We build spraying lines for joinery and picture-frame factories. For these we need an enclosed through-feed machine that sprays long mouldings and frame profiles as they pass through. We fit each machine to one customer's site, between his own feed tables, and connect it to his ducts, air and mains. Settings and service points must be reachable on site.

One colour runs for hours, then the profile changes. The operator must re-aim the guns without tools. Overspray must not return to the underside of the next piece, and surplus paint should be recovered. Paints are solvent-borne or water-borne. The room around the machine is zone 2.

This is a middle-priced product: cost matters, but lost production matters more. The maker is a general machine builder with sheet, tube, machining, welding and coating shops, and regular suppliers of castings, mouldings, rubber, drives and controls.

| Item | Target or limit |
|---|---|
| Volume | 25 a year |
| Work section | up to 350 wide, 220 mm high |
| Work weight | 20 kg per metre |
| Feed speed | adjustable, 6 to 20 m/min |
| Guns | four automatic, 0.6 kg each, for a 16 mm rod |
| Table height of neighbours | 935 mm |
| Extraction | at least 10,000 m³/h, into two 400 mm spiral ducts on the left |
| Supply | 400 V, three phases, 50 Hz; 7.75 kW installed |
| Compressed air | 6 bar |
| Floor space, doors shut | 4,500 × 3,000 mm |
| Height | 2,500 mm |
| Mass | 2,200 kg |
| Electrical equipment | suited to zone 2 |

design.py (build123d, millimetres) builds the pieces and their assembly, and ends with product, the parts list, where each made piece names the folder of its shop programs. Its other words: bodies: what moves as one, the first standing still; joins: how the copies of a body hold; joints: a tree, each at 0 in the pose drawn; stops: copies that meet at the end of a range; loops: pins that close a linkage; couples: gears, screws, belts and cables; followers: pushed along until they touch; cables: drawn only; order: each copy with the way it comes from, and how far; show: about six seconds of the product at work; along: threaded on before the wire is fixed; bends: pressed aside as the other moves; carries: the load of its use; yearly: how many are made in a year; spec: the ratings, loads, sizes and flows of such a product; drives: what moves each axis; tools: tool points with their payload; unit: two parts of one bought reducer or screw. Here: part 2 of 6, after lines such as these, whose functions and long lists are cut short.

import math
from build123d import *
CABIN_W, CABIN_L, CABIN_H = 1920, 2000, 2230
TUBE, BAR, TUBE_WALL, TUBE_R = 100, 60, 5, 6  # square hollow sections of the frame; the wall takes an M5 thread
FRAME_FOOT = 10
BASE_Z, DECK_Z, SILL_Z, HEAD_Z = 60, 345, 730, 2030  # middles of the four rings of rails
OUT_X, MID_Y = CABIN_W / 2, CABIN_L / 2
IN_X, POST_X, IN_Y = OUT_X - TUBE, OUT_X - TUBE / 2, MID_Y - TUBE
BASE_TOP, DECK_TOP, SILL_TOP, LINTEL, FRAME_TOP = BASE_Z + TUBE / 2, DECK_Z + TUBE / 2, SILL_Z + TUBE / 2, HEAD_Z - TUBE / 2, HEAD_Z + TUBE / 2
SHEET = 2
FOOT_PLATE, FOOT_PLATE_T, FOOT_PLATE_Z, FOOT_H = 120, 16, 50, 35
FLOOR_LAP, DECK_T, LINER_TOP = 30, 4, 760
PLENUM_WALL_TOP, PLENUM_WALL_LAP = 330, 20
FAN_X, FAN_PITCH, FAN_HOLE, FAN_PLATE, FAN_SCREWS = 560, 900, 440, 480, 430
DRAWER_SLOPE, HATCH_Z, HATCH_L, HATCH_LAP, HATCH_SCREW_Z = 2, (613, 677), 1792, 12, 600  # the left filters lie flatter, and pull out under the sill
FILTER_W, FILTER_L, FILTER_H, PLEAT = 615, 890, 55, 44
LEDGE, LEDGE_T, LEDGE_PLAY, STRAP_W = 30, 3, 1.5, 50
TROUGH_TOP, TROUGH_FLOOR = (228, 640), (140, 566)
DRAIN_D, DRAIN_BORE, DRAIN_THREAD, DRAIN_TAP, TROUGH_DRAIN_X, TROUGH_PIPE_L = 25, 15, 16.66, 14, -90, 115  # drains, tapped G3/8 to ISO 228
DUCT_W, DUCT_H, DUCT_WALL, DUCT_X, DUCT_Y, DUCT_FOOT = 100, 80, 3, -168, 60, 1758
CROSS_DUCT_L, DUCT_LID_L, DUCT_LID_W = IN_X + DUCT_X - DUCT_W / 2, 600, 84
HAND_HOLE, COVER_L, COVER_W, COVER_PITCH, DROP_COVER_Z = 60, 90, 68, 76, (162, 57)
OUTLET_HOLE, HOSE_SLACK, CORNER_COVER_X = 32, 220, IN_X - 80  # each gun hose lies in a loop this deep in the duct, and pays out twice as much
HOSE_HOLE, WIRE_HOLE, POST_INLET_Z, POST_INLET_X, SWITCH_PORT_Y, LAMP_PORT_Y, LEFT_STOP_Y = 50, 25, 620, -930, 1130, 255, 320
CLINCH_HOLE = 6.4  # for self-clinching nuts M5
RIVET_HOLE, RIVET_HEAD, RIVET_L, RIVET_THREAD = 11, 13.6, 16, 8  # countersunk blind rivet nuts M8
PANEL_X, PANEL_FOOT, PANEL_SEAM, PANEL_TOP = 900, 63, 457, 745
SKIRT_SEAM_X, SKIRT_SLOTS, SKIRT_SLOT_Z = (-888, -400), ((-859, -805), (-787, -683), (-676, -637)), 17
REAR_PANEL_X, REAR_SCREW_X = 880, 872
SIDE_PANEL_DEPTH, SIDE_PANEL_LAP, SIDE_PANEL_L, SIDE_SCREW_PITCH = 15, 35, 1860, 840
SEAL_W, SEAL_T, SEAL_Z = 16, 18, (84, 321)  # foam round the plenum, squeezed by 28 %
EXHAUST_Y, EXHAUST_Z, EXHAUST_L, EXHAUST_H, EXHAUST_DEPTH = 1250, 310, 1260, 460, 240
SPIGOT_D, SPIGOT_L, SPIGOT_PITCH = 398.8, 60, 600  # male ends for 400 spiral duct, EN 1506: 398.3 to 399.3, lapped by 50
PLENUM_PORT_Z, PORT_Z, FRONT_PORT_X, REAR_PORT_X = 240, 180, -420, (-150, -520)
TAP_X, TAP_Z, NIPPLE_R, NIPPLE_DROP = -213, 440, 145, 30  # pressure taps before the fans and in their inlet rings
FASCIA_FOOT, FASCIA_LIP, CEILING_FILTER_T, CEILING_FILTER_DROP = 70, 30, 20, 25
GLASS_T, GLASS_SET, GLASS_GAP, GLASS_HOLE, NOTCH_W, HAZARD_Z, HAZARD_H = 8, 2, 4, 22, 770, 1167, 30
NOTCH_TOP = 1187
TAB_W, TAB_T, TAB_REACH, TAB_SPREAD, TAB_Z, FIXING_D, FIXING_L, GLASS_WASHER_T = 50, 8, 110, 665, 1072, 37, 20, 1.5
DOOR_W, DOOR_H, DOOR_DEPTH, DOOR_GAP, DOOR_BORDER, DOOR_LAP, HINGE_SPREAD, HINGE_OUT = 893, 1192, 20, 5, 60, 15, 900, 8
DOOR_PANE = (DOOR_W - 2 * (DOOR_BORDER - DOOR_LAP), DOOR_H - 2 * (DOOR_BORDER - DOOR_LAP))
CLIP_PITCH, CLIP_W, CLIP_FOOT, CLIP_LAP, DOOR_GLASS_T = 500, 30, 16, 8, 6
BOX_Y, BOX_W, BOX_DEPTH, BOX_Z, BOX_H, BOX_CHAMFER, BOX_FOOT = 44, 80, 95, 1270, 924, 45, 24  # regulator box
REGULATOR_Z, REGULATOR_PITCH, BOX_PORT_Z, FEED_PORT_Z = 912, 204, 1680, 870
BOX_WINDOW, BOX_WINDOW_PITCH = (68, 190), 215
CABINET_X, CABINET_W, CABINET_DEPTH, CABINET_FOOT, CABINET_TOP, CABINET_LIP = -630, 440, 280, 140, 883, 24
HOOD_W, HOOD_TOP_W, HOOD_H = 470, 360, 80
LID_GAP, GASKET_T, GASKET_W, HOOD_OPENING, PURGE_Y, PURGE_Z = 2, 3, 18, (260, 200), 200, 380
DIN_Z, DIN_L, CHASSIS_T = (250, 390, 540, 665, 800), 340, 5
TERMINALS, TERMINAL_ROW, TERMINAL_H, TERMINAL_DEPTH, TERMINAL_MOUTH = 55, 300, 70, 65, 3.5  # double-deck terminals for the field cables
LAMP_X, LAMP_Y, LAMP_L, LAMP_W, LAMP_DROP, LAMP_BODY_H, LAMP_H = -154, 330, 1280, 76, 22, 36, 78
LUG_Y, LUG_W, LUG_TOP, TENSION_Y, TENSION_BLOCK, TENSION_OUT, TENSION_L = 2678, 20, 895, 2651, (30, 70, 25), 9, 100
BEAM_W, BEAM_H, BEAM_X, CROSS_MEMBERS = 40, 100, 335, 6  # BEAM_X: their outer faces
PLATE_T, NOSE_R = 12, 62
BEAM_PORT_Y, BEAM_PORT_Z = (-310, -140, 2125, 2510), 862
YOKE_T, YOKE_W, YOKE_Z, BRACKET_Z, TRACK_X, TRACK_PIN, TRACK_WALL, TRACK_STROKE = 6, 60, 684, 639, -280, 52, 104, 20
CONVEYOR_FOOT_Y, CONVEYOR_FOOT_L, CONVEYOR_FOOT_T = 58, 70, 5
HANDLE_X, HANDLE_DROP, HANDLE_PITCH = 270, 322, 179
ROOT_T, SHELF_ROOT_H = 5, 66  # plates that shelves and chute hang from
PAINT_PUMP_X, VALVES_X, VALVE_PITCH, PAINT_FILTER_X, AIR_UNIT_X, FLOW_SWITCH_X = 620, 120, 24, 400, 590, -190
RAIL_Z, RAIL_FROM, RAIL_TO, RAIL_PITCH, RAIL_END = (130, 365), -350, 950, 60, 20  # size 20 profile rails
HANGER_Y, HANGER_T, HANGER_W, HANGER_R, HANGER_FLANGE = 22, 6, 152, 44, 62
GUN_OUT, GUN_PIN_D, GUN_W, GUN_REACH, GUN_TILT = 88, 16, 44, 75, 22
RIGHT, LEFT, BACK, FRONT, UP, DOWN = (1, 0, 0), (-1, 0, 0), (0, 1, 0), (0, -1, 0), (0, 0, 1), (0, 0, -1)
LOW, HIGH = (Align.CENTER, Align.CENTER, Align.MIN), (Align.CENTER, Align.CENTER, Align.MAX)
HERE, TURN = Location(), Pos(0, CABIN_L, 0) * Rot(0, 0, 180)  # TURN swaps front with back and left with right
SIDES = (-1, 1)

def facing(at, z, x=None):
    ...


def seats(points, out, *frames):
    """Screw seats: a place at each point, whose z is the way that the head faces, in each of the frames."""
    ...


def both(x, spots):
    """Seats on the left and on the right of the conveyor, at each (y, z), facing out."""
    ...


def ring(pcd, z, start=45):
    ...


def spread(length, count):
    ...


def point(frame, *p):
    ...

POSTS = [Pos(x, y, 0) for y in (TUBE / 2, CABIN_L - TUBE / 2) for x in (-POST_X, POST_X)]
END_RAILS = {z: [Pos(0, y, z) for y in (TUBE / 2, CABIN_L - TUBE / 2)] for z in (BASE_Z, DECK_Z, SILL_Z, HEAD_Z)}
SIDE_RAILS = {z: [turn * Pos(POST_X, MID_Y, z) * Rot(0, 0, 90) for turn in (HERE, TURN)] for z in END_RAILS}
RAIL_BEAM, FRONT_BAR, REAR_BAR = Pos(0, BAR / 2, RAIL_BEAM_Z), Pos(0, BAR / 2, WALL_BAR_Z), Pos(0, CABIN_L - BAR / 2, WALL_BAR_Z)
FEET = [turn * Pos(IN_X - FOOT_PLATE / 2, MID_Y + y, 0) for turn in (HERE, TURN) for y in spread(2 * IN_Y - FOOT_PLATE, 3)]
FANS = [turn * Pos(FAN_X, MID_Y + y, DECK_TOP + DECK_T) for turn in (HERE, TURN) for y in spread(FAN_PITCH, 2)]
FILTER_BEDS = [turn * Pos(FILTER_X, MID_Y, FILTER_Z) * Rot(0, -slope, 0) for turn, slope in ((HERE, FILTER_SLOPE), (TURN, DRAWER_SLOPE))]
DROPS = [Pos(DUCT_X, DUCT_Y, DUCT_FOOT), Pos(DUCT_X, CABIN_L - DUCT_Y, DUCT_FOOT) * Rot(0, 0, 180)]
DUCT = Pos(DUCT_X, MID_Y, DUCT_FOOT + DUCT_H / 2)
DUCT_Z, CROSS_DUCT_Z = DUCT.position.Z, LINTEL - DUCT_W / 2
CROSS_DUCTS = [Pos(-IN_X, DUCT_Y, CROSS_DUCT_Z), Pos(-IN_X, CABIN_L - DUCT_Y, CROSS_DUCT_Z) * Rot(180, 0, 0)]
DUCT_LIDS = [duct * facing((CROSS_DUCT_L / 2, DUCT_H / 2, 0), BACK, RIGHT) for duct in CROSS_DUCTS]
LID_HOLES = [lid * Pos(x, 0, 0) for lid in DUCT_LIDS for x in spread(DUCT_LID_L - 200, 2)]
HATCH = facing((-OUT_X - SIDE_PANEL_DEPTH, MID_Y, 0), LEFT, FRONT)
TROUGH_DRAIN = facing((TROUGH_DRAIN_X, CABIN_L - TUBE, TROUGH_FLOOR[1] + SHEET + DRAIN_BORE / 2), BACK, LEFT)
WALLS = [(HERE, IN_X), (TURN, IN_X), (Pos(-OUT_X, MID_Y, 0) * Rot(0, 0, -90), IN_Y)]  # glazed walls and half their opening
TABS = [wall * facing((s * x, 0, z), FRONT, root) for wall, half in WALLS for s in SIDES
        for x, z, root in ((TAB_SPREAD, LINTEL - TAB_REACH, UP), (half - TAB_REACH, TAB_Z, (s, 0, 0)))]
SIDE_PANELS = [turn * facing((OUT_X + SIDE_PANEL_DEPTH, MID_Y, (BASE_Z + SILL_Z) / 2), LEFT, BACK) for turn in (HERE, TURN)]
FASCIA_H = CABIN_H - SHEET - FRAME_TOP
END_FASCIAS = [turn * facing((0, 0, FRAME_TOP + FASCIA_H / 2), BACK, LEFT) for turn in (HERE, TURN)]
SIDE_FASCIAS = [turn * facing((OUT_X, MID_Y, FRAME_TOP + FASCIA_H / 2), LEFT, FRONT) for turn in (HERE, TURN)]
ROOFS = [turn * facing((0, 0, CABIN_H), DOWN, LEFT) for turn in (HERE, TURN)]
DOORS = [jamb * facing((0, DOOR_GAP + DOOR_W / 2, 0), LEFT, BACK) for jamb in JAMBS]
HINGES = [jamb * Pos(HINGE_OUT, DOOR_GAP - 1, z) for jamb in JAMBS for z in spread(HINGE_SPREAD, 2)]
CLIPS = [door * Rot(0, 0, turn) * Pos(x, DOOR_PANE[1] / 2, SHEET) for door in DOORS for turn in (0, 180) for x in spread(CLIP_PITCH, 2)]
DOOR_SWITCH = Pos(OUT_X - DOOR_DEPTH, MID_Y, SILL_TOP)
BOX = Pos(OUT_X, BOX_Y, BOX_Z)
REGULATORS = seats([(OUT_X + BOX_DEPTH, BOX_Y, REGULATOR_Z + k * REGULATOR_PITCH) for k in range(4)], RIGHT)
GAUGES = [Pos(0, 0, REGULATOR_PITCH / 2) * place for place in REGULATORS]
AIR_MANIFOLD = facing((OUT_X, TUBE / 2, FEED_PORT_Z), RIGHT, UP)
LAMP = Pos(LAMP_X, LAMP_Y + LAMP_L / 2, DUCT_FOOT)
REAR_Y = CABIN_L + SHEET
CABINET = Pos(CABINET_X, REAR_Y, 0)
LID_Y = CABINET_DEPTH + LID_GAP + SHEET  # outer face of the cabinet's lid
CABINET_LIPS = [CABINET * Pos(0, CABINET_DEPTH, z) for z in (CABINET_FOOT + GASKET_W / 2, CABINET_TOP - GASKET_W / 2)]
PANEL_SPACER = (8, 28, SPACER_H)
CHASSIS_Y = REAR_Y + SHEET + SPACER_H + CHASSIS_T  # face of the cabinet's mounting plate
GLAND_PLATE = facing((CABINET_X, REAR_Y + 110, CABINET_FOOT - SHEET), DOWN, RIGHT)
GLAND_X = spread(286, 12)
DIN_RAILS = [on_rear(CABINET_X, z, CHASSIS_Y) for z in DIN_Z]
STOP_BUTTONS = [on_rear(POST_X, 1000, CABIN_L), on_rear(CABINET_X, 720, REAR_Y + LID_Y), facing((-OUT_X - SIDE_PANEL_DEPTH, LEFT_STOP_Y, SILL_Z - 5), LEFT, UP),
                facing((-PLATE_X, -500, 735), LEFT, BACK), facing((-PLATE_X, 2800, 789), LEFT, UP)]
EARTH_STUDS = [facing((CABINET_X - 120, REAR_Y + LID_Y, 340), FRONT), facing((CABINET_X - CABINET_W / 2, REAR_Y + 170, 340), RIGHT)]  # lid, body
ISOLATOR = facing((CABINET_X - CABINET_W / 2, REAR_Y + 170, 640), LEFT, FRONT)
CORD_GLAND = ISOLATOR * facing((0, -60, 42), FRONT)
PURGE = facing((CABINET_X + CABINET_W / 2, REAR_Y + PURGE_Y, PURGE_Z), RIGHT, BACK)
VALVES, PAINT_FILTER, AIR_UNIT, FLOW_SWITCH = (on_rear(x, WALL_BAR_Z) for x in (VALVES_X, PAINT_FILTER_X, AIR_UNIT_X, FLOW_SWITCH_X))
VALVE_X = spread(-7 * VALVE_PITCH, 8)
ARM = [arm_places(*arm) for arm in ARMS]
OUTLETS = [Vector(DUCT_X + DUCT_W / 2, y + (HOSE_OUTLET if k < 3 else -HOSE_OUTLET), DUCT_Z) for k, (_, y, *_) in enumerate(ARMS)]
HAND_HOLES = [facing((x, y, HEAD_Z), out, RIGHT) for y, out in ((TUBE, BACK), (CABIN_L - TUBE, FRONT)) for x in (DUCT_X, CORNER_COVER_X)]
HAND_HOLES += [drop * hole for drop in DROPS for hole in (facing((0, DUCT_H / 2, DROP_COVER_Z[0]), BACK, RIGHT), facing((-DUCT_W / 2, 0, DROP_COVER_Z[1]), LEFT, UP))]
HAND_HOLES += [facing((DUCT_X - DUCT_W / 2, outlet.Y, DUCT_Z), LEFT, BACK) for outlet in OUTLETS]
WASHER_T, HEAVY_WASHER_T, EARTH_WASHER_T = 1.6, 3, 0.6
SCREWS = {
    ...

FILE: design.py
    "frame earth": ("Button screw M5x8", seats([(-POST_X, CABIN_L + EARTH_WASHER_T, 200)], BACK)),
    "cabinet lid": ("Button screw M5x10", seats([(x, LID_Y, (CABINET_FOOT + CABINET_TOP) / 2 + z) for x in spread(CABINET_W - 28, 2) for z in spread(CABINET_TOP - CABINET_FOOT - 80, 5)], BACK, CABINET)
                    + seats([(0, LID_GAP + SHEET, 0)], BACK, *CABINET_LIPS)),
    "purge unit": ("Button screw M5x10", seats([(0, y, 4) for y in spread(140, 2)], UP, PURGE)),
    "gland plate": ("Button screw M5x16", seats([(x, 0, 8) for x in spread(330, 2)], UP, GLAND_PLATE)),
    "stop button": ("Button screw M5x12", seats([(0, y, 4) for y in spread(88, 2)], UP, *STOP_BUTTONS)),
    "isolator": ("Button screw M5x10", seats([(0, y, 4) for y in spread(140, 2)], UP, ISOLATOR)),
    "gun": ("Set screw M8x16", seats([(0, 0, GUN_PIN_D / 2 + 16 - 0.02)], UP, *[arm["gun"] for arm in ARM])),
    "wall units": ("Button screw M5x16", [unit * facing((x, 0, 5), UP) for unit, pitch in ((VALVES, 220), (PAINT_FILTER, 100), (AIR_UNIT, 110), (FLOW_SWITCH, 90)) for x in spread(pitch, 2)]),
}
# Thin sheet takes its screws in self-clinching nuts, which stand on its far face.
CLINCHED = {"roof": (slice(None), 2 * SHEET), "cabinet lid": (slice(None), 2 * SHEET + LID_GAP), "gland plate": (slice(None), 8 + SHEET), "isolator": (slice(None), 4 + SHEET), "stop button": (slice(2, 6), 4 + SHEET),
            "purge unit": (slice(None), 4 + SHEET), "hatch": (slice(None), 3 * SHEET), "box lid": (slice(None), 2 * SHEET), "guard": (slice(None), PLATE_T + SHEET)}
CLINCH_NUTS = {name: [seat * Pos(0, 0, -grip) * Rot(180, 0, 0) for seat in SCREWS[name][1][which]] for name, (which, grip) in CLINCHED.items()}
# M8 screws in tube and deck go into blind rivet nuts, which lie this far below their seats.
RIVETED = {"fan": 4, "lamp": 4, "hanger": HANGER_T, "foot to sill": CONVEYOR_FOOT_T, "rear shelf": ROOT_T + SHEET, "foot to beam": CONVEYOR_FOOT_T, "head plate": PLATE_T, "tail plate": PLATE_T + WASHER_T,
           "snub bracket": YOKE_T, "tracking bracket": YOKE_T, "strip clamp": 6 + SHEET, "guide bracket": 12, "tension block": TENSION_BLOCK[2]}
RIVET_NUTS = {name: [seat * Pos(0, 0, -grip) for seat in SCREWS[name][1]] for name, grip in RIVETED.items()}
ON_BEAMS = list(RIVETED)[5:]
# Grommets line the cable ways, by hole and wall. Those of plenum, liner and cabinet are packed with sealing compound round their cables
GROMMETS = {
    (WIRE_HOLE, TUBE_WALL): both(BEAM_X, [(y, BEAM_PORT_Z) for y in BEAM_PORT_Y]) + seats([(POST_INLET_X, CABIN_L, POST_INLET_Z)], BACK)
    + seats([(POST_X, SWITCH_PORT_Y, SILL_TOP)], UP) + seats([(-OUT_X, LEFT_STOP_Y, SILL_Z - 5)], LEFT) + seats([(0, 0, 0)], RIGHT, CROSS_DUCTS[1]),
    (WIRE_HOLE, DUCT_WALL): seats([(DUCT_X - 16, LAMP_PORT_Y, DUCT_FOOT)], DOWN) + seats([(CROSS_DUCT_L, 0, 0)], LEFT, CROSS_DUCTS[1]),
    (HOSE_HOLE, TUBE_WALL): seats([(POST_X, CABIN_L, z) for z in (POST_INLET_Z, SILL_Z)], BACK) + seats([(OUT_X, TUBE / 2, BOX_PORT_Z)], RIGHT)
    + seats([(IN_X, y, HEAD_Z) for y in (TUBE / 2, CABIN_L - TUBE / 2)], LEFT) + seats([(0, 0, LINTEL + TUBE_WALL - DUCT_FOOT)], UP, *DROPS),
    (HOSE_HOLE, SHEET): seats([(FRONT_PORT_X, -SHEET, PLENUM_PORT_Z)], FRONT) + seats([(REAR_PORT_X[0], REAR_Y, PORT_Z)], BACK)
    + seats([(FRONT_PORT_X, TUBE, PLENUM_PORT_Z)], FRONT) + seats([(x, CABIN_L - TUBE, PORT_Z) for x in REAR_PORT_X], BACK),
    (HOSE_HOLE, 2 * SHEET): seats([(REAR_PORT_X[1], REAR_Y + SHEET, PORT_Z)], BACK),
    (HOSE_HOLE, DUCT_WALL): seats([(0, DUCT_H / 2 - DUCT_WALL, DUCT_H / 2)], FRONT, *DROPS),
    (OUTLET_HOLE, DUCT_WALL): seats(OUTLETS, RIGHT),
    (WIRE_HOLE, SHEET): seats([(TAP_X, y, TAP_Z) for y in (CABIN_L - TUBE, REAR_Y)], BACK),
}
CLEARANCE = {5: 5.5, 6: 6.6, 8: 9, 10: 11, 12: 13.5}
HEADS = {"Button": ("ISO7380", {5: (9.5, 2.75, 3), 6: (10.5, 3.3, 4)}), "Cap": ("ISO4762", {5: (8.5, 5, 4), 6: (10, 6, 5), 8: (13, 8, 6), 10: (16, 10, 8)}),
         "Hex": ("ISO4017", {8: (13, 5.3, 0), 10: (16, 6.4, 0), 12: (18, 7.5, 0)}), "Set": ("ISO4026", {6: (0, 0, 3), 8: (0, 0, 4), 10: (0, 0, 5)})}  # across, high, key


def screw_size(screw):
    return [int(v) for v in screw.rpartition("M")[2].split("x")]


# ------------------------------------------------------------------ features that many pieces share
def holes(where, d, depth, own=HERE):
    """Holes that go down from each seat, in the piece that stands at own."""
    with Locations(*[own.inverse() * seat for seat in where]):
        Cylinder(d / 2, depth, align=HIGH, mode=Mode.SUBTRACT)


def tapped(own, *sets):
    """The tapped holes of these sets of screws, deep enough for the tap to run past their tips."""
    for name in sets:
        d, length = screw_size(SCREWS[name][0])
        holes(SCREWS[name][1], d, length + 0.75 * d, own)


def clear(own, *sets):
    """The clearance holes of these sets of screws."""
    for name in sets:
        d, length = screw_size(SCREWS[name][0])
        holes(SCREWS[name][1], CLEARANCE[d], length, own)


def clinched(own, *sets):
    """The holes for the self-clinching nuts of these sets of screws."""
    for name in sets:
        holes(CLINCH_NUTS[name], CLINCH_HOLE, SHEET, own)


def riveted(own, *sets):
    """The countersunk holes for the rivet nuts of these sets of screws."""
    for name in sets:
        holes(RIVET_NUTS[name], RIVET_HOLE, 2 * TUBE_WALL, own)
        with Locations(*[own.inverse() * seat for seat in RIVET_NUTS[name]]):
            Cone(RIVET_HOLE / 2, RIVET_HEAD / 2, (RIVET_HEAD - RIVET_HOLE) / 2, align=HIGH, mode=Mode.SUBTRACT)


def hand_holes(own, where):
    """Hand holes in a tube, with the tapped holes for their covers."""
    holes(where, HAND_HOLE, 2 * TUBE_WALL, own)
    tapped(own, "cover")


def rod(a, b, d, mode=Mode.ADD):
    a, b = Vector(a), Vector(b)
    with Locations(facing(a, b - a)):
        Cylinder(d / 2, (b - a).length, align=LOW, mode=mode)


def hexagon(a, b, across, mode=Mode.ADD):
    a, b = Vector(a), Vector(b)
    with BuildSketch(Plane(a, z_dir=b - a)) as outline:
        RegularPolygon(across / 2, 6, major_radius=False)
    extrude(outline.sketch, amount=(b - a).length, mode=mode)


def brick(x, y, z, mode=Mode.ADD):
    """A box between these limits."""
    with Locations((sum(x) / 2, sum(y) / 2, sum(z) / 2)):
        Box(abs(x[1] - x[0]), abs(y[1] - y[0]), abs(z[1] - z[0]), mode=mode)


def turned(profile, mode=Mode.ADD):
    """A profile of (radius, z), revolved about z."""
    with BuildSketch(Plane.XZ) as outline:
        Polygon(*profile, align=None)
    revolve(outline.sketch, Axis.Z, mode=mode)


def hollow_section(plane, w, h, length, wall=TUBE_WALL, both=True):
    with BuildSketch(plane) as section:
        RectangleRounded(w, h, TUBE_R)
        RectangleRounded(w - 2 * wall, h - 2 * wall, TUBE_R - wall, mode=Mode.SUBTRACT)
    extrude(section.sketch, amount=length / (1 + both), both=both)


def folded(points, t):
    """The section of a folded sheet: one face runs through the points, the metal lies to its left, the inside radius is t."""
    face = [complex(*p) for p in points]
    ways = [(b - a) / abs(b - a) for a, b in zip(face, face[1:])]
    turns = list(zip(ways[:1] + ways, ways + ways[-1:]))
    other = [p + 1j * t * (u + v) / (1 + (v / u).real) for p, (u, v) in zip(face, turns)]
    with BuildSketch() as section:
        Polygon(*[(p.real, p.imag) for p in face + other[::-1]], align=None)
        for p, q, (u, v) in list(zip(face, other, turns))[1:-1]:
            for corner, radius in zip((p, q) if (v / u).imag > 0 else (q, p), (2 * t, t)):
                fillet(section.vertices().sort_by_distance((corner.real, corner.imag, 0))[0], radius)
    return section.sketch


def flange(a, b, t, leg, angle=90, toward=UP):
    """Bends a flange from the edge a-b of a sheet on z = 0 that lies to the edge's left, seen from the flange's side. Leg: its straight length, or its outline as (along, up)."""
    a, b = (Vector(*end, t * (toward == DOWN)) for end in (a, b))
    edge, length, outer = facing(a, toward, b - a), (b - a).length, 2 * t
    with BuildSketch(Plane(edge * Rot(90, 0, 0))) as cut_edge:
        Rectangle(length, t, align=Align.MIN)
    axis = Axis(point(edge, 0, 0, outer), a - b)
    revolve(cut_edge.sketch, axis, angle)
    with BuildSketch(Plane(edge * Pos(0, 0, outer) * Rot(-angle, 0, 0) * Pos(0, 0, -outer) * Rot(180, 0, 0))) as outline:
        Polygon(*(leg if isinstance(leg, list) else [(0, 0), (length, 0), (length, leg), (0, leg)]), align=None)
    extrude(outline.sketch, amount=-t)


def pan(w, l, h, t=SHEET):
    """A dry tray on z = 0 with four flanges. Its corners are welded shut, and drawn as they leave the brake"""
    x, y, lap = w / 2 - 2 * t, l / 2 - 2 * t, t - 0.3
    Box(2 * x, 2 * y, t, align=LOW)
    corners = [(-x, -y), (x, -y), (x, y), (-x, y)]
    for a, b in zip(corners, corners[1:] + corners[:1]):
        length = math.dist(a, b)
        flange(a, b, t, [(-lap, 0), (length + lap, 0), (length + lap, h - 2 * t), (-lap, h - 2 * t)])


def plate(plane, outline, t, corner=0):
    with BuildSketch(plane) as blank:
        Polygon(*outline, align=None)
        if corner:
            fillet(blank.vertices(), corner)
    extrude(blank.sketch, amount=t)


def oblong(x, y):
    return [(x[0], y[0]), (x[1], y[0]), (x[1], y[1]), (x[0], y[1])]


def about(size):
    return -size / 2, size / 2


# ------------------------------------------------------------------ cabin frame, one weldment
def post(k, sets, ports):
    with BuildPart() as tube:
        hollow_section(Plane.XY.offset(FRAME_FOOT), TUBE, TUBE, FRAME_TOP - FRAME_FOOT, both=False)
        tapped(POSTS[k], *sets)
        for at, out, d in ports:  # hose and cable ways
            holes(seats([at], out), d, 2 * TUBE_WALL)
    return tube.part


def make_front_left_post():
    return post(0, ["upper panel", "lower panel"], [])


def make_front_right_post():
    hoses = [((TUBE / 2, 0, BOX_PORT_Z), RIGHT, HOSE_HOLE), ((-TUBE / 2, 0, HEAD_Z), LEFT, HOSE_HOLE), ((0, TUBE / 2, SILL_Z), BACK, HOSE_HOLE), ((TUBE / 2, 0, FEED_PORT_Z), RIGHT, WIRE_HOLE)]
    return post(1, ["upper panel", "rail", "stop bar", "box", "air manifold", "hinge"], hoses)


def make_rear_left_post():
    wires = [((POST_INLET_X + POST_X, TUBE / 2, POST_INLET_Z), BACK, WIRE_HOLE), ((TUBE / 2, TUBE / 2 - DUCT_Y, CROSS_DUCT_Z), RIGHT, WIRE_HOLE), ((0, -TUBE / 2, SILL_Z), FRONT, HOSE_HOLE)]
    return post(2, ["rear panel", "frame earth"], wires)


def make_rear_right_post():
    hoses = [((0, TUBE / 2, POST_INLET_Z), BACK, HOSE_HOLE), ((-TUBE / 2, 0, HEAD_Z), LEFT, HOSE_HOLE), *[((0, s * TUBE / 2, SILL_Z), (0, s, 0), HOSE_HOLE) for s in SIDES]]
    return post(3, ["rear panel", "hinge", "stop button"], hoses)


def frame_rail(size, length, own=HERE, *sets, nuts=(), wired=False):
    with BuildPart() as tube:
        hollow_section(Plane.YZ, size, size, length)
        tapped(own, *sets)
        riveted(own, *nuts)
        if wired:
            holes(GROMMETS[WIRE_HOLE, TUBE_WALL], WIRE_HOLE, 2 * TUBE_WALL, own)
    return tube.part

def make_end_base_rail():
    return frame_rail(TUBE, 2 * IN_X)


def make_front_deck_rail():
    return frame_rail(TUBE, 2 * IN_X, END_RAILS[DECK_Z][0], "rail", "stop bar", "lock block", "home switch")


def make_rear_deck_rail():
    return frame_rail(TUBE, 2 * IN_X, END_RAILS[DECK_Z][1], "chassis", nuts=["rear shelf"])


def make_front_sill():
    return frame_rail(TUBE, 2 * IN_X, END_RAILS[SILL_Z][0], "upper panel", nuts=["foot to sill"])


def make_rear_sill():
    return frame_rail(TUBE, 2 * IN_X, END_RAILS[SILL_Z][1], "rear panel", "chassis", nuts=["foot to sill"])


def head_rail(k):
    own = END_RAILS[HEAD_Z][k]
    with BuildPart() as tube:
        hollow_section(Plane.YZ, TUBE, TUBE, 2 * IN_X)
        tapped(own, "fascia")
        riveted(own, "hanger")
        holes([DROPS[k] * facing((0, 0, LINTEL - DUCT_FOOT), DOWN)], HOSE_HOLE, 2 * TUBE_WALL, own)  # hoses drop into the duct
        hand_holes(own, HAND_HOLES[:4])
    return tube.part


def make_front_head_rail():
    return head_rail(0)


def make_rear_head_rail():
    return head_rail(1)


def make_side_rail():
    return frame_rail(TUBE, 2 * IN_Y, SIDE_RAILS[BASE_Z][0], "side panel")


def make_door_sill():
    return frame_rail(TUBE, 2 * IN_Y, SIDE_RAILS[SILL_Z][0], "side panel", "door switch", wired=True)


def make_left_sill():
    return frame_rail(TUBE, 2 * IN_Y, SIDE_RAILS[SILL_Z][1], "side panel", wired=True)


def make_side_deck_rail():
    return frame_rail(TUBE, 2 * IN_Y)


def make_side_head_rail():
    return frame_rail(TUBE, 2 * IN_Y, SIDE_RAILS[HEAD_Z][0], "fascia")


def make_rail_beam():
    return frame_rail(BAR, 2 * IN_X, RAIL_BEAM, "rail", "stop bar")


def make_front_wall_bar():
    return frame_rail(BAR, 2 * IN_X, FRONT_BAR, "upper panel", "tray")


def make_rear_wall_bar():
    return frame_rail(BAR, 2 * IN_X, REAR_BAR, "wall units")


def make_bearer():
    return frame_rail(BAR, 2 * IN_Y)


def make_ceiling_bar():
    return frame_rail(BAR, IN_X - BAR / 2)


def make_foot_plate():
    with BuildPart() as part:
        Box(FOOT_PLATE, FOOT_PLATE, FOOT_PLATE_T, align=LOW)
        Hole(8)  # M16
    return part.part


def deck_outline():
    """Half of the floor or of the fan deck, lapped onto the rails and notched round the posts."""
    x, y = IN_X - 2, IN_Y - 2
    half = [(1, y + FLOOR_LAP), (x, y + FLOOR_LAP), (x, y), (x + FLOOR_LAP, y)]
    return half + [(u, -v) for u, v in reversed(half)]


def make_floor_sheet():
    with BuildPart() as part:
        plate(Plane.XY, deck_outline(), SHEET, 3)
        holes([foot * Pos(0, -MID_Y, SHEET) for foot in FEET[:3]], HOSE_HOLE, SHEET)  # key and socket reach the feet and their lock nuts
    return part.part


def make_floor_plug():
    r = HOSE_HOLE / 2
    with BuildPart() as part:
        turned([(0, 2), (r + 2, 2), (r + 3, 1), (r + 3, 0), (r, 0), (r, -SHEET), (r + 1, -SHEET), (r + 1, -SHEET - 0.5), (r - 0.5, -SHEET - 2), (r - 3, -SHEET - 2), (r - 3, 0), (0, 0)])
    return part.part


def make_fan_deck():
    own = Pos(0, MID_Y, DECK_TOP)
    with BuildPart() as part:
        plate(Plane.XY, deck_outline(), DECK_T, 3)
        holes(FANS[:2], FAN_HOLE, DECK_T, own)
        riveted(own, "fan")
    return part.part


def plenum_wall(ports):
    """It closes the space that the fans blow into, and is welded tight all round"""
    x, under = IN_X - 2, DECK_Z - TUBE / 2 - 1
    half = [(IN_X + PLENUM_WALL_LAP, BASE_TOP + SHEET), (IN_X + PLENUM_WALL_LAP, under), (x, under), (x, PLENUM_WALL_TOP)]
    with BuildPart() as part:
        plate(Plane.XZ, half + [(-u, v) for u, v in reversed(half)], -SHEET)
        holes(seats([(port_x, 0, z) for port_x, z in ports], FRONT), HOSE_HOLE, SHEET)
    return part.part


def make_front_plenum_wall():
    return plenum_wall([(FRONT_PORT_X, PLENUM_PORT_Z)])


def make_rear_plenum_wall():
    return plenum_wall([(-x, PORT_Z) for x in REAR_PORT_X])


def liner(ports):
    with BuildPart() as part:
        plate(Plane.XZ, oblong(about(2 * IN_X - 4), (DECK_TOP + DECK_T, LINER_TOP)), -SHEET, 3)
        for x, z, d in ports:
            holes(seats([(x, 0, z)], FRONT), d, SHEET)
    return part.part


def make_liner():
    return liner([])


def make_rear_liner():
    return liner([(-TAP_X, TAP_Z, WIRE_HOLE), (-TROUGH_DRAIN_X, TROUGH_DRAIN.position.Z, DRAIN_BORE)])


def drain_pipe(length):
    with BuildPart() as part:
        turned(sleeve_profile(DRAIN_BORE, DRAIN_D, length))
        holes([Pos(0, 0, length)], DRAIN_THREAD, DRAIN_TAP)  # G3/8
    return part.part


def make_trough_pipe():
    return drain_pipe(TROUGH_PIPE_L)


def make_drawer_sill():
    x, _, z = point(FILTER_BEDS[1], FILTER_W + LEDGE_T + LEDGE_PLAY, 0, 0)
    wall = SHEET - OUT_X - SIDE_PANEL_DEPTH
    with BuildPart() as part:  # the left filters slide out over it
        with BuildSketch(Plane.XZ):
            add(folded([(x, z), (wall, z + (x - wall) * math.tan(math.radians(DRAWER_SLOPE))), (wall, HATCH_SCREW_Z - 15)], SHEET))
        extrude(amount=IN_Y, both=True)
        clinched(Pos(0, MID_Y, 0), "hatch")
    return part.part


def make_filter_ledge():
    with BuildPart() as part:
        plate(Plane.XZ.offset(SHEET - IN_Y), [(0, 0), (LEDGE, 0), (LEDGE, LEDGE_T), (LEDGE_T, LEDGE_T), (LEDGE_T, LEDGE), (0, LEDGE)], 2 * (IN_Y - SHEET))
    return part.part


def make_filter_strap():
    with BuildPart() as part:  # with the ledges it closes the frame that the filters lie on
        Box(FILTER_W - 2 * (LEDGE - LEDGE_T - LEDGE_PLAY), STRAP_W, LEDGE_T, align=HIGH)
    return part.part


def make_drip_trough():
    (x, top), (floor_x, floor) = TROUGH_TOP, TROUGH_FLOOR
    right, left = (point(bed, -LEDGE_T - LEDGE_PLAY, 0, LEDGE - LEDGE_T) for bed in FILTER_BEDS)  # its lips are welded to the ledges
    with BuildPart() as part:
        with BuildSketch(Plane.XZ):
            add(folded([(left.X, left.Z), (-x, top), (-floor_x, floor), (floor_x, floor), (x, top), (right.X, right.Z)], SHEET))
        extrude(amount=IN_Y - SHEET, both=True)
    return part.part


def make_duct_beam():
    with BuildPart() as part:
        hollow_section(Plane.XZ, DUCT_W, DUCT_H, CABIN_L - 2 * DUCT_Y - DUCT_H, DUCT_WALL)
        holes(seats(OUTLETS, RIGHT), OUTLET_HOLE, 2 * DUCT_WALL, DUCT)
        hand_holes(DUCT, HAND_HOLES[8:])
        holes(GROMMETS[WIRE_HOLE, DUCT_WALL], WIRE_HOLE, 2 * DUCT_WALL, DUCT)
        riveted(DUCT, "lamp")
    return part.part


def make_duct_drop():
    with BuildPart() as part:
        hollow_section(Plane.XY, DUCT_W, DUCT_H, LINTEL - DUCT_FOOT, DUCT_WALL, both=False)
        holes(seats([(0, DUCT_H / 2, DUCT_H / 2)], BACK), HOSE_HOLE, 2 * DUCT_WALL)
        holes(seats([(DUCT_W / 2, 0, CROSS_DUCT_Z - DUCT_FOOT)], RIGHT), WIRE_HOLE, 2 * DUCT_WALL)
        hand_holes(DROPS[0], HAND_HOLES[4:6])
    return part.part


def make_duct_cap():
    with BuildPart() as part:
        with BuildSketch():
            RectangleRounded(DUCT_W, DUCT_H, TUBE_R)
        extrude(amount=-DUCT_WALL)
    return part.part


def make_cross_duct():
    with BuildPart() as part:
        hollow_section(Plane.YZ, DUCT_H, DUCT_W, CROSS_DUCT_L, DUCT_WALL, both=False)
        holes(LID_HOLES, HAND_HOLE, 2 * DUCT_WALL, CROSS_DUCTS[0])
        tapped(CROSS_DUCTS[0], "duct lid")
    return part.part


def cover(length, width, own, name):
    with BuildPart() as part:
        plate(Plane.XY, oblong(about(length), about(width)), SHEET, 4)
        clear(own, name)
    return part.part


def make_hand_cover():
    return cover(COVER_L, COVER_W, HAND_HOLES[0], "cover")


def make_duct_lid():
    return cover(DUCT_LID_L, DUCT_LID_W, DUCT_LIDS[0], "duct lid")


def make_glass_tab():
    with BuildPart() as part:
        with BuildSketch():
            Rectangle(TAB_REACH, TAB_W, align=(Align.MIN, Align.CENTER))
            Circle(TAB_W / 2)
            Circle(4, mode=Mode.SUBTRACT)  # M8
        extrude(amount=-TAB_T)
    return part.part


# ------------------------------------------------------------------ panels, roof, doors
def wall_panel(x, z, sets, ports, own=HERE, slots=()):
    with BuildPart() as part:
        plate(Plane.XZ, oblong(x, z), SHEET, 4)
        clear(own, *sets)
        for port_x, port_z, d in ports:  # hose and cable ways
            holes(seats([(port_x, -SHEET, port_z)], FRONT), d, SHEET)
        for (start, end), height, width in slots:
            with BuildSketch(Plane.XZ):
                with Locations(((start + end) / 2, height)):
                    SlotOverall(end - start, width)
            extrude(amount=SHEET, mode=Mode.SUBTRACT)
    return part.part


def make_upper_front_panel():
    return wall_panel(about(2 * PANEL_X), (PANEL_SEAM + 2, PANEL_TOP), ["upper panel", "tray"], [])


def make_lower_front_panel():
    slots = [(SKIRT_SEAM_X, PANEL_FOOT, 2), *[(slot, SKIRT_SLOT_Z, 4) for slot in SKIRT_SLOTS]]
    return wall_panel((-PANEL_X, RAIL_TO), (FRAME_FOOT, PANEL_SEAM), ["lower panel", "rail", "stop bar", "lock block", "home switch"], [(FRONT_PORT_X, PLENUM_PORT_Z, HOSE_HOLE)], slots=slots)


def make_rear_panel():
    ports = [*[(-x, PORT_Z, HOSE_HOLE) for x in REAR_PORT_X], (-TAP_X, TAP_Z, WIRE_HOLE), (-TROUGH_DRAIN_X, TROUGH_DRAIN.position.Z, DRAIN_D + 5)]
    return wall_panel(about(2 * REAR_PANEL_X), (PANEL_FOOT, PANEL_TOP), ["rear panel", "chassis", "rear shelf", "wall units"], ports, TURN)


def side_panel(exhaust):
    with BuildPart() as part:
        pan(SIDE_PANEL_L, SILL_Z - BASE_Z + 2 * SIDE_PANEL_LAP, SIDE_PANEL_DEPTH)
        clear(SIDE_PANELS[0], "side panel")
        if exhaust:  # the fans blow out between base and deck rail
            with BuildSketch():
                with Locations((MID_Y - EXHAUST_Y, (SILL_Z - DECK_Z) / 2)):
                    RectangleRounded(EXHAUST_L - 40, DECK_Z - BASE_Z - TUBE, 10)
                with Locations((0, (BASE_Z + SILL_Z - sum(HATCH_Z)) / 2)):
                    RectangleRounded(HATCH_L, HATCH_Z[1] - HATCH_Z[0], 2)
            extrude(amount=SHEET, mode=Mode.SUBTRACT)
            clinched(SIDE_PANELS[1], "stop button")
            clear(SIDE_PANELS[1], "hatch")
            holes(STOP_BUTTONS[2:3], 20, SHEET, SIDE_PANELS[1])
    return part.part


def make_right_panel():
    return side_panel(False)


def make_left_panel():
    return side_panel(True)


def make_filter_hatch():
    with BuildPart() as part:  # the fans' suction draws it tight
        plate(Plane.XY, oblong(about(HATCH_L + 2 * HATCH_LAP), (HATCH_SCREW_Z - HATCH_LAP, HATCH_Z[1] + HATCH_LAP)), SHEET, 4)
        clear(HATCH, "hatch")
    return part.part


def make_panel_seal():
    length, height = SIDE_PANEL_L - 12, SEAL_Z[1] - SEAL_Z[0]
    with BuildPart() as part:
        with BuildSketch(Plane.XY.offset(SHEET)):
            with Locations((0, (BASE_Z + SILL_Z - sum(SEAL_Z)) / 2)):
                Rectangle(length, height)
                Rectangle(length - 2 * SEAL_W, height - 2 * SEAL_W, mode=Mode.SUBTRACT)
        extrude(amount=SEAL_T)
    return part.part


def make_panel_spacer():
    return sleeve(*PANEL_SPACER)


def make_exhaust_box():
    with BuildPart() as part:
        pan(EXHAUST_L, EXHAUST_H, EXHAUST_DEPTH)
        for x in about(SPIGOT_PITCH):
            with BuildSketch():  # slots of 20 keep hands from the fans
                with Locations((x, 0)):
                    with GridLocations(SPIGOT_D / 2 + 10, 25, 2, 15):
                        Rectangle(SPIGOT_D / 2, 20)
                    Circle(SPIGOT_D / 2 - SHEET - 3, mode=Mode.INTERSECT)
            extrude(amount=SHEET, mode=Mode.SUBTRACT)
    return part.part


def make_exhaust_spigot():
    with BuildPart() as part:
        with BuildSketch():
            Circle(SPIGOT_D / 2)
            Circle(SPIGOT_D / 2 - SHEET, mode=Mode.SUBTRACT)
        extrude(amount=-SPIGOT_L)
    return part.part


def fascia(length, flanged, own):
    x, y = flanged / 2, FASCIA_H / 2 - 2 * SHEET
    with BuildPart() as part:
        Box(length, 2 * y, SHEET, align=LOW)
        flange((-x, -y), (x, -y), SHEET, FASCIA_FOOT - 2 * SHEET)
        flange((x, y), (-x, y), SHEET, FASCIA_LIP - 2 * SHEET)
        clear(own, "fascia")
        clinched(own, "roof")
    return part.part


def make_end_fascia():
    return fascia(CABIN_W - 2 * SHEET, CABIN_W - 2 * SHEET, END_FASCIAS[0])


def make_side_fascia():
    return fascia(CABIN_L, CABIN_L - 2 * FASCIA_FOOT - 2, SIDE_FASCIAS[0])


def make_roof_sheet():
    edge, lip = MID_Y - 2 * SHEET - 0.5, OUT_X - FASCIA_LIP - 5
    with BuildPart() as part:
        plate(Plane.XY, oblong(about(CABIN_W), (0, edge)), SHEET)
        flange((lip, edge), (-lip, edge), SHEET, FASCIA_LIP)
        with BuildSketch():  # fresh air comes in here
            with Locations((0, MID_Y / 2)):
                with GridLocations(420, 130, 4, 6):
                    SlotOverall(360, 60)
        extrude(amount=SHEET, mode=Mode.SUBTRACT)
        clear(ROOFS[0], "roof")
    return part.part


def make_ceiling_filter():
    with BuildPart() as part:
        Box(IN_X + 16, IN_Y + 16, CEILING_FILTER_T, align=LOW)
        Box(IN_X + 14 - BAR, IN_Y + 14 - BAR, CEILING_FILTER_DROP, align=HIGH)
    return part.part


def make_filter_collector():
    with BuildPart() as part:
        pan(FILTER_W, FILTER_L, FILTER_H)
        with BuildSketch():
            with GridLocations(180, 170, 3, 5):
                RectangleRounded(160, 150, 8)
        extrude(amount=SHEET, mode=Mode.SUBTRACT)
    return part.part


def make_floor_filter():
    count = FILTER_L // PLEAT
    folds = [(y, (FILTER_H - SHEET - 5) * (k % 2)) for k, y in enumerate(spread(count * PLEAT, 2 * count + 1))]
    with BuildPart() as part:
        plate(Plane.YZ.offset(4.5 - FILTER_W / 2), folds + [(y, z + 5) for y, z in reversed(folds)], FILTER_W - 9)
    return part.part


def pane(k, notched):
    wall, half = WALLS[k]
    with BuildPart() as part:
        with BuildSketch(Plane.XZ.offset(-GLASS_SET)) as blank:
            Polygon(*oblong(about(2 * (half - GLASS_GAP)), (SILL_TOP + GLASS_GAP, LINTEL - GLASS_GAP)), align=None)
            if notched:
                with Locations((0, NOTCH_TOP)):
                    RectangleRounded(NOTCH_W, 2 * (NOTCH_TOP - SILL_TOP), GLASS_T, align=(Align.CENTER, Align.MAX), mode=Mode.SUBTRACT)
        extrude(amount=-GLASS_T)
        holes(TABS[4 * k:4 * k + 4], GLASS_HOLE, GLASS_SET + GLASS_T, wall)
    return part.part


def make_end_pane():
    return pane(0, True)


def make_side_pane():
    return pane(2, False)


def make_hazard_strip():
    with BuildPart() as part:
        plate(Plane.XZ, oblong(about(NOTCH_W), (0, HAZARD_H)), 0.5)
    return part.part


def make_glass_washer():
    with BuildPart() as part:
        Cylinder(FIXING_D / 2, GLASS_WASHER_T, align=HIGH)
        Hole(4.25)
    return part.part


def make_glass_bush():
    with BuildPart() as part:
        Cylinder(FIXING_D / 2, GLASS_SET, align=HIGH)
        Cylinder(GLASS_HOLE / 2 - 0.1, GLASS_SET + GLASS_T - 0.5, align=HIGH)
        Hole(7)  # the stud floats by 3 each way
    return part.part


def make_point_fixing():
    with BuildPart() as part:
        turned([(0, -FIXING_L), (3.4, -FIXING_L), (4, 0.6 - FIXING_L), (4, 0), (FIXING_D / 2, 0), (FIXING_D / 2, 4), (FIXING_D / 2 - 2, 6), (0, 6)])
        with Locations(Pos(0, 0, 6) * Rot(0, 0, 40)):
            Box(FIXING_D, 3, 4, mode=Mode.SUBTRACT)
    return part.part


def make_door_frame():
    with BuildPart() as part:
        pan(DOOR_W, DOOR_H, DOOR_DEPTH)
        with BuildSketch():
            RectangleRounded(DOOR_W - 2 * DOOR_BORDER, DOOR_H - 2 * DOOR_BORDER, 10)
        extrude(amount=SHEET, mode=Mode.SUBTRACT)
        clear(DOORS[0], "door hinge", "door handle", "glazing clip")
    return part.part


def make_strike_plate():
    with BuildPart() as part:  # in the door's lower corner, against the safety switch and its magnet
        Box(60, 24, 3, align=HIGH)
    return part.part


def make_glazing_tape():
    with BuildPart() as part:
        with BuildSketch():
            Rectangle(*DOOR_PANE)
            Rectangle(*[size - 2 * DOOR_LAP + 4 for size in DOOR_PANE], mode=Mode.SUBTRACT)
        extrude(amount=SHEET)
    return part.part


def make_door_pane():
    with BuildPart() as part:
        Box(*DOOR_PANE, DOOR_GLASS_T, align=LOW)
    return part.part


def make_glazing_clip():
    face = SHEET + DOOR_GLASS_T
    with BuildPart() as part:  # the glass stands on the lower two, and all four lap over it
        plate(Plane.YZ.offset(-CLIP_W / 2), [(0, 0), (CLIP_FOOT, 0), (CLIP_FOOT, face + 3), (-CLIP_LAP, face + 3), (-CLIP_LAP, face), (0, face)], CLIP_W)
        tapped(CLIPS[0], "glazing clip")
    return part.part


def make_hinge_post_leaf():
    with BuildPart() as part:
        brick((-70, 0), (1 - DOOR_GAP, -1), about(80))
        Cylinder(7, 80)
        Cylinder(7.5, 40.2, mode=Mode.SUBTRACT)
        brick((-7.5, 8), (-8, 8), about(40.2), Mode.SUBTRACT)
        Cylinder(4, 80)
        clear(HINGES[0], "hinge")
    return part.part


def make_hinge_door_leaf():
    with BuildPart() as part:
        brick((-HINGE_OUT, -2), (8, 36), about(70))
        brick((-HINGE_OUT, -2), (2, 10), about(40))
        Cylinder(7, 40)
        Cylinder(4.05, 40, mode=Mode.SUBTRACT)
        tapped(HINGES[0], "door hinge")
    return part.part


def make_door_switch():
    with BuildPart() as part:
        brick((-40, 0), about(140), (0, 24))
        chamfer(part.edges().filter_by(Axis.Y).group_by(Axis.Z)[-1], 2)
        clear(DOOR_SWITCH, "door switch")
    return part.part


def make_handle():
    reach = HANDLE_PITCH / 2
    with BuildPart() as part:
        half = [(reach + 15, 0), (reach + 15, 26), (reach - 8, 50), (0, 50), (0, 35), (reach - 26, 35), (reach - 15, 24), (reach - 15, 0)]
        plate(Plane.YZ.offset(-13), half[:3] + [(-y, z) for y, z in half[2::-1]] + [(-y, z) for y, z in half[:4:-1]] + half[5:], 26)
        fillet(part.edges().filter_by(Axis.X).filter_by(lambda e: e.center().Z > 1), 8)
        fillet(part.edges().filter_by(lambda e: abs(e.center().X) > 12.9 and e.center().Z > 1), 3)
        with Locations((0, -reach, 0), (0, reach, 0)):
            Cylinder(3.3, 50, align=LOW, mode=Mode.SUBTRACT)
        with Locations((0, -reach, 12), (0, reach, 12)):
            Cylinder(6, 50, align=LOW, mode=Mode.SUBTRACT)
    return part.part


def box_outline():
    top = BOX_H / 2
    half = [(0, top), (BOX_DEPTH - BOX_CHAMFER, top), (BOX_DEPTH, top - BOX_CHAMFER)]
    return [(x, -z) for x, z in half] + half[::-1]


def make_regulator_box():
    line = box_outline()
    with BuildPart() as part:
        with BuildSketch(Plane.XZ):
            add(folded([(SHEET, -BOX_H / 2 - BOX_FOOT), (SHEET, -BOX_H / 2), *line[1:-1], (SHEET, BOX_H / 2), (SHEET, BOX_H / 2 + BOX_FOOT)], SHEET))
        extrude(amount=BOX_W / 2 - SHEET, both=True)
        holes(REGULATORS, 30.5, SHEET, BOX)
        holes(GAUGES, 52.5, SHEET, BOX)
        clear(BOX, "box")
    return part.part


def make_regulator_cheek():
    with BuildPart() as part:
        plate(Plane.XZ, box_outline(), SHEET, 4)
    return part.part


def make_regulator_frame():
    with BuildPart() as part:  # the hoses are plugged in through its windows
        plate(Plane.XZ, box_outline(), SHEET, 4)
        with BuildSketch(Plane.XZ):
            with Locations(*[(BOX_WINDOW[0] / 2 + 12, z) for z in spread(3 * BOX_WINDOW_PITCH, 4)]):
                RectangleRounded(*BOX_WINDOW, 8)
        extrude(amount=SHEET, mode=Mode.SUBTRACT)
        clinched(BOX * Pos(0, BOX_W / 2, 0), "box lid")
    return part.part


def make_regulator_lid():
    with BuildPart() as part:
        plate(Plane.XZ, box_outline(), SHEET, 4)
        clear(BOX * Pos(0, BOX_W / 2 + SHEET, 0), "box lid")
    return part.part


def make_air_manifold():
    with BuildPart() as part:  # its inlet stands in the post's port
        Box(110, 30, 32, align=LOW)
        Cylinder(11, 14, align=HIGH)
        clear(AIR_MANIFOLD, "air manifold")
    return part.part


def make_regulator():
    with BuildPart() as part:
        brick(about(42), about(42), (-46, -SHEET))
        turned([(0, -SHEET), (15, -SHEET), (15, 13), (13, 13), (13, 15), (14.5, 15), (14.5, 36), (12.5, 38), (0, 38)])
        with Locations((0, 0, 27)):
            with PolarLocations(15, 12):
                Cylinder(1.5, 22, mode=Mode.SUBTRACT)
    return part.part


def make_regulator_nut():
    with BuildPart() as part:
        turned([(15, 0), (21, 0), (21, 7), (18, 11), (15, 11)])
    return part.part


def make_gauge():
    with BuildPart() as part:
        turned([(0, -38), (7, -38), (7, -28), (26, -28), (26, 0), (33, 0), (33, 3), (31, 5), (28, 5), (28, 4), (0, 4)])
    return part.part


def make_gauge_nut():
    with BuildPart() as part:
        turned([(26, -SHEET - 8), (31, -SHEET - 8), (31, -SHEET), (26, -SHEET)])
    return part.part


def make_lamp_body():
    with BuildPart() as part:
        brick(about(LAMP_W), about(LAMP_L), (-LAMP_DROP - LAMP_BODY_H, -LAMP_DROP))
        fillet(part.edges().filter_by(Axis.Z), 8)
        for s in SIDES:  # brackets
            brick(about(30), (s * (LAMP_L / 2 - 60), s * (LAMP_L / 2 + 48)), (-4, 0))
            brick(about(30), (s * (LAMP_L / 2 - 60), s * (LAMP_L / 2 - 10)), (-LAMP_DROP, 0))
        rod((0, 30 - LAMP_L / 2, -LAMP_DROP - LAMP_BODY_H - 10), (0, LAMP_L / 2 - 30, -LAMP_DROP - LAMP_BODY_H - 10), 26)
        hexagon((-12, -LAMP_L / 2, -LAMP_DROP - 18), (-12, -LAMP_L / 2 - 22, -LAMP_DROP - 18), 24)
        clear(LAMP, "lamp")
    return part.part


def make_lamp_diffuser():
    top, foot = -LAMP_DROP - LAMP_BODY_H, -LAMP_DROP - LAMP_H
    with BuildPart() as part:
        for inset, mode in ((0, Mode.ADD), (3, Mode.SUBTRACT)):
            w = LAMP_W / 2 - 2 - inset
            with BuildSketch(Plane.XZ) as section:
                Polygon((-w, top), (8 - w, foot + inset), (w - 8, foot + inset), (w, top), align=None)
                fillet(section.vertices().group_by(Axis.Y)[0], 14 - inset)
            extrude(amount=LAMP_L / 2 - 4 - inset, both=True, mode=mode)
    return part.part


def make_fan_frame():
    with BuildPart() as part:  # inlet plate, struts and the stator of the external-rotor motor
        Box(FAN_PLATE, FAN_PLATE, 4, align=LOW)
        Hole(148)
        with BuildSketch():  # inlet guard
            for r in range(140, 0, -12):
                Circle(r)
                Circle(r - 3, mode=Mode.SUBTRACT)
            Rectangle(300, 6)
            Rectangle(6, 300)
        extrude(amount=4)
        turned([(148, 4), (150, 4), (150, 0), (132, -18), (124, -48), (122, -48), (130, -17)])
        rod((-128, 0, -NIPPLE_DROP), (-NIPPLE_R, 0, -NIPPLE_DROP), 5)  # pressure tap in the ring's throat
        for x, y, _ in ring(410, 0):
            rod((x, y, 0), (x, y, -250), 14)
        with Locations(Pos(0, 0, -250) * Rot(0, 0, 45), Pos(0, 0, -250) * Rot(0, 0, 135)):
            Box(426, 36, 6, align=HIGH)
        turned([(0, -250), (80, -250), (80, -200), (60, -200), (60, -130), (0, -130)])
        clear(FANS[0], "fan")
    return part.part


def make_fan_impeller():
    with BuildPart() as part:
        turned([(60.2, -199.8), (72, -199.8), (72, -188), (178, -188), (178, -185), (72, -185), (72, -120), (0, -120), (0, -129.8), (60.2, -129.8)])
        turned([(126, -44), (128, -44), (140, -68), (178, -80), (178, -83), (138, -71)])
        with Locations((0, 0, -186)):
            with PolarLocations(152, 7):
                Box(3, 90, 106, align=LOW, rotation=(0, 0, 20))
        turned(oblong((178, 210), (-190, -60)), Mode.SUBTRACT)
    return part.part


def make_levelling_foot():
    with BuildPart() as part:
        turned([(0, 0), (40, 0), (40, 5), (17, 16), (14, 20), (7, 20), (7, 26), (8, 26), (8, 94), (7, 95), (0, 95)])
        hexagon((0, 0, 26), (0, 0, FOOT_H), 24)
        hexagon((0, 0, 95), (0, 0, 87), 8, Mode.SUBTRACT)
    return part.part


# ------------------------------------------------------------------ control cabinet and supplies
# The cabinet stands in zone 2, so it is sealed, and clean air keeps it 2 mbar above the room (Ex pz). Its 130 W leave through its walls at 18 K
def make_cabinet_body():
    x, lip = CABINET_W / 2, CABINET_W / 2 - CABINET_LIP
    with BuildPart() as part:
        with BuildSketch(Plane.XY.offset(CABINET_FOOT)):
            add(folded([(-lip, CABINET_DEPTH), (-x, CABINET_DEPTH), (-x, 0), (x, 0), (x, CABINET_DEPTH), (lip, CABINET_DEPTH)], SHEET))
        extrude(amount=CABINET_TOP - CABINET_FOOT)
        clear(CABINET, "chassis")
        clinched(CABINET, "cabinet lid", "isolator", "purge unit")
        holes(seats([(REAR_PORT_X[1] - CABINET_X, SHEET, PORT_Z)], BACK), HOSE_HOLE, SHEET)
        holes([ISOLATOR, PURGE], WIRE_HOLE, SHEET, CABINET)
        holes([EARTH_STUDS[1] * Pos(0, 0, SHEET)], 5, SHEET, CABINET)
    return part.part


def make_cabinet_lip():
    with BuildPart() as part:
        plate(Plane.XZ, oblong(about(CABINET_W - 2 * CABINET_LIP), about(GASKET_W)), SHEET)
        clinched(CABINET_LIPS[0], "cabinet lid")
    return part.part


def make_lid_gasket():
    w, h = CABINET_W - 4 * SHEET, CABINET_TOP - CABINET_FOOT
    with BuildPart() as part:  # it is squeezed by a third
        with BuildSketch(Plane.XZ.offset(SHEET - LID_Y)):
            with Locations((0, CABINET_FOOT + h / 2)):
                Rectangle(w, h)
                Rectangle(w - 2 * GASKET_W, h - 2 * GASKET_W, mode=Mode.SUBTRACT)
        extrude(amount=GASKET_T)
        clear(CABINET, "cabinet lid")
    return part.part


def make_cabinet_floor():
    with BuildPart() as part:
        plate(Plane.XY.offset(CABINET_FOOT), oblong(about(CABINET_W), (0, CABINET_DEPTH)), -SHEET, 4)
        with BuildSketch(Plane(CABINET.inverse() * GLAND_PLATE)):
            SlotOverall(312, 28)
        extrude(amount=-SHEET, mode=Mode.SUBTRACT)
        clinched(CABINET, "gland plate")
    return part.part


def make_cabinet_top():
    with BuildPart() as part:
        plate(Plane.XY, oblong(about(HOOD_W), about(CABINET_DEPTH)), -SHEET, 4)
        with BuildSketch():  # a hand reaches the touchscreen's clips through it
            RectangleRounded(*HOOD_OPENING, 10)
        extrude(amount=-SHEET, mode=Mode.SUBTRACT)
    return part.part


def hood_outline():
    return [(HOOD_W / 2 - 4, 0), (HOOD_TOP_W / 2, HOOD_H), (-HOOD_TOP_W / 2, HOOD_H), (4 - HOOD_W / 2, 0)]


def make_console_hood():
    with BuildPart() as part:
        with BuildSketch(Plane.XZ):
            add(folded([(x, max(z, 1.1)) for x, z in hood_outline()], SHEET))
        extrude(amount=CABINET_DEPTH / 2 - SHEET, both=True)
        with Locations((0, 0, HOOD_H)):
            Box(192, 138, 3 * SHEET, mode=Mode.SUBTRACT)  # cut-out of a 7 inch panel
    return part.part


def make_console_gable():
    with BuildPart() as part:
        plate(Plane.XZ, hood_outline(), SHEET, 2)
    return part.part


def make_cabinet_lid():
    with BuildPart() as part:
        plate(Plane.XZ.offset(-LID_Y), oblong(about(CABINET_W), (CABINET_FOOT, CABINET_TOP)), SHEET, 4)
        clear(CABINET, "cabinet lid")
        clinched(CABINET, "stop button")
        holes(STOP_BUTTONS[1:2], 20, SHEET, CABINET)
        holes([EARTH_STUDS[0] * Pos(0, 0, SHEET)], 5, SHEET, CABINET)
    return part.part


def make_purge_unit():
    with BuildPart() as part:  # throttle, relief valve and pressure switch
        Box(80, 120, 60, align=LOW)
        fillet(part.edges().filter_by(Axis.Z), 6)
        Box(30, 156, 4, align=LOW)
        rod((0, 20, 60), (0, 20, 68), 50)  # gauge
        clear(PURGE, "purge unit")
    return part.part

def make_mounting_plate():
    own = Pos(CABINET_X, CHASSIS_Y, 0)
    with BuildPart() as part:
        plate(Plane.XZ, oblong(about(CABINET_W - 2 * CABINET_LIP - 6), (DIN_Z[0] - 35, CABINET_TOP - 20)), CHASSIS_T, 4)
        clear(own, "chassis")
        tapped(own, "DIN rail", "earth")
    return part.part


def make_din_rail():
    with BuildPart() as part:  # EN 60715, 35 x 7.5
        half = [(13.5, 0), (13.5, 6.5), (17.5, 6.5), (17.5, 7.5), (12.5, 7.5), (12.5, 1)]
        plate(Plane.YZ.offset(-DIN_L / 2), half + [(-y, z) for y, z in reversed(half)], DIN_L)
        clear(DIN_RAILS[0], "DIN rail")
    return part.part


def rail_device(width, height, depth, poles, mouth=5):
    """A unit that clips on a 35 rail, with a row of terminals along its upper and lower shoulder."""
    with BuildPart() as part:
        brick(about(width), about(height), (3, 0.7 * depth))
        brick(about(width), about(height - 36), (3, depth))
        brick(about(width), about(35.1), (6.45, 7.5), Mode.SUBTRACT)
        brick(about(width), about(31), (0, 7.5), Mode.SUBTRACT)
        holes(seats([(x, y, 0.7 * depth) for x in spread(width - 14, poles) for y in about(height - 18)], UP), mouth, 6)
    return part.part


def make_circuit_breaker():
    return rail_device(54, 85, 75, 3)


def make_contactor():
    return rail_device(45, 78, 88, 4)


def make_motor_breaker():
    return rail_device(45, 90, 85, 3)


def make_thermistor_relay():
    return rail_device(23, 90, 85, 2)


def make_isolating_barrier():
    return rail_device(45, 100, 110, 4)


def make_plc():
    return rail_device(150, 100, 78, 14)


def make_safety_relay():
    return rail_device(45, 100, 115, 4)


def make_power_supply():
    return rail_device(40, 125, 114, 3)


def make_inverter():
    return rail_device(72, 143, 132, 6)


def make_terminal_block():
    with BuildPart() as part:
        add(rail_device(TERMINAL_ROW, TERMINAL_H, TERMINAL_DEPTH, TERMINALS, TERMINAL_MOUTH))
        holes(seats([(x, y, TERMINAL_DEPTH) for x in spread(TERMINAL_ROW - 14, TERMINALS) for y in about(TERMINAL_H - 50)], UP), TERMINAL_MOUTH, 6)  # the upper deck
    return part.part


def make_touchscreen():
    with BuildPart() as part:
        Box(204, 150, 6, align=LOW)
        fillet(part.edges().filter_by(Axis.Z), 5)
        Box(191, 137, 40, align=HIGH)
        brick(about(155), about(88), (5.5, 6), Mode.SUBTRACT)
    return part.part


def make_gland_plate():
    with BuildPart() as part:
        with BuildSketch():
            RectangleRounded(350, 44, 8)
        extrude(amount=8)
        holes(seats([(x, 0, 8) for x in GLAND_X], UP), 18, 8)
        clear(GLAND_PLATE, "gland plate")
    return part.part


def make_stop_button_box():
    with BuildPart() as part:
        Box(68, 68, 53, align=LOW)
        fillet(part.edges().filter_by(Axis.Z), 6)
        Box(30, 104, 4, align=LOW)
        clear(STOP_BUTTONS[0], "stop button")
    return part.part


def make_stop_button_head():
    with BuildPart() as part:
        turned([(0, 53), (15, 53), (15, 64), (11, 64), (11, 73), (20, 75), (20, 86), (14, 91), (0, 92)])
    return part.part


def make_isolator():
    with BuildPart() as part:
        Box(84, 120, 75, align=LOW)
        fillet(part.edges().filter_by(Axis.Z), 6)
        Box(30, 156, 4, align=LOW)
        Cylinder(30, 85, align=LOW)
        Box(14, 58, 104, align=LOW)
        clear(ISOLATOR, "isolator")
        holes([CORD_GLAND], 25, 12, ISOLATOR)  # M25 x 1.5
    return part.part


def make_cable_gland():
    with BuildPart() as part:
        turned([(0, -10), (12.5, -10), (12.5, 13), (15, 13), (15, 24), (11, 30), (0, 30)])
        hexagon((0, 0, 0), (0, 0, 7), 30)
        hexagon((0, 0, 13), (0, 0, 23), 30)
        Hole(7)
    return part.part


def make_supply_plug():
    with BuildPart() as part:  # IEC 60309, 32 A, five poles
        turned([(0, 0), (15, 0), (17, 22), (21, 24), (33, 70), (33, 112), (36, 112), (36, 130), (31.5, 130), (31.5, 176), (28.5, 176), (28.5, 130), (0, 130)])
        with Locations((0, 0, 130)):
            with PolarLocations(15, 5):
                Cylinder(3, 44, align=LOW)
    return part.part


def make_grommet(hole, wall):
    r = hole / 2
    with BuildPart() as part:
        turned([(r - 3, 2), (r + 2, 2), (r + 3, 1), (r + 3, 0), (r, 0), (r, -wall), (r + 1, -wall), (r + 1, -wall - 0.5), (r - 0.5, -wall - 2), (r - 3, -wall - 2)])
    return part.part


def make_valve_terminal():
    with BuildPart() as part:  # valves for four guns, centring, two pumps and the roller's lift
        Box(240, 40, 5, align=LOW)
        Box(200, 100, 32, align=LOW)
        with GridLocations(VALVE_PITCH, 1, 8, 1):
            Box(22, 96, 72, align=LOW)
        for k in (5, 6, 7):  # regulators of the pumps and the lift
            rod((VALVE_X[k], 24, 72), (VALVE_X[k], 24, 98), 18)
        for s in SIDES:  # low-pressure switches of the edge sensors
            rod((VALVE_X[0], 24 * s, 72), (VALVE_X[0], 24 * s, 92), 20)
        clear(VALVES, "wall units")
    return part.part
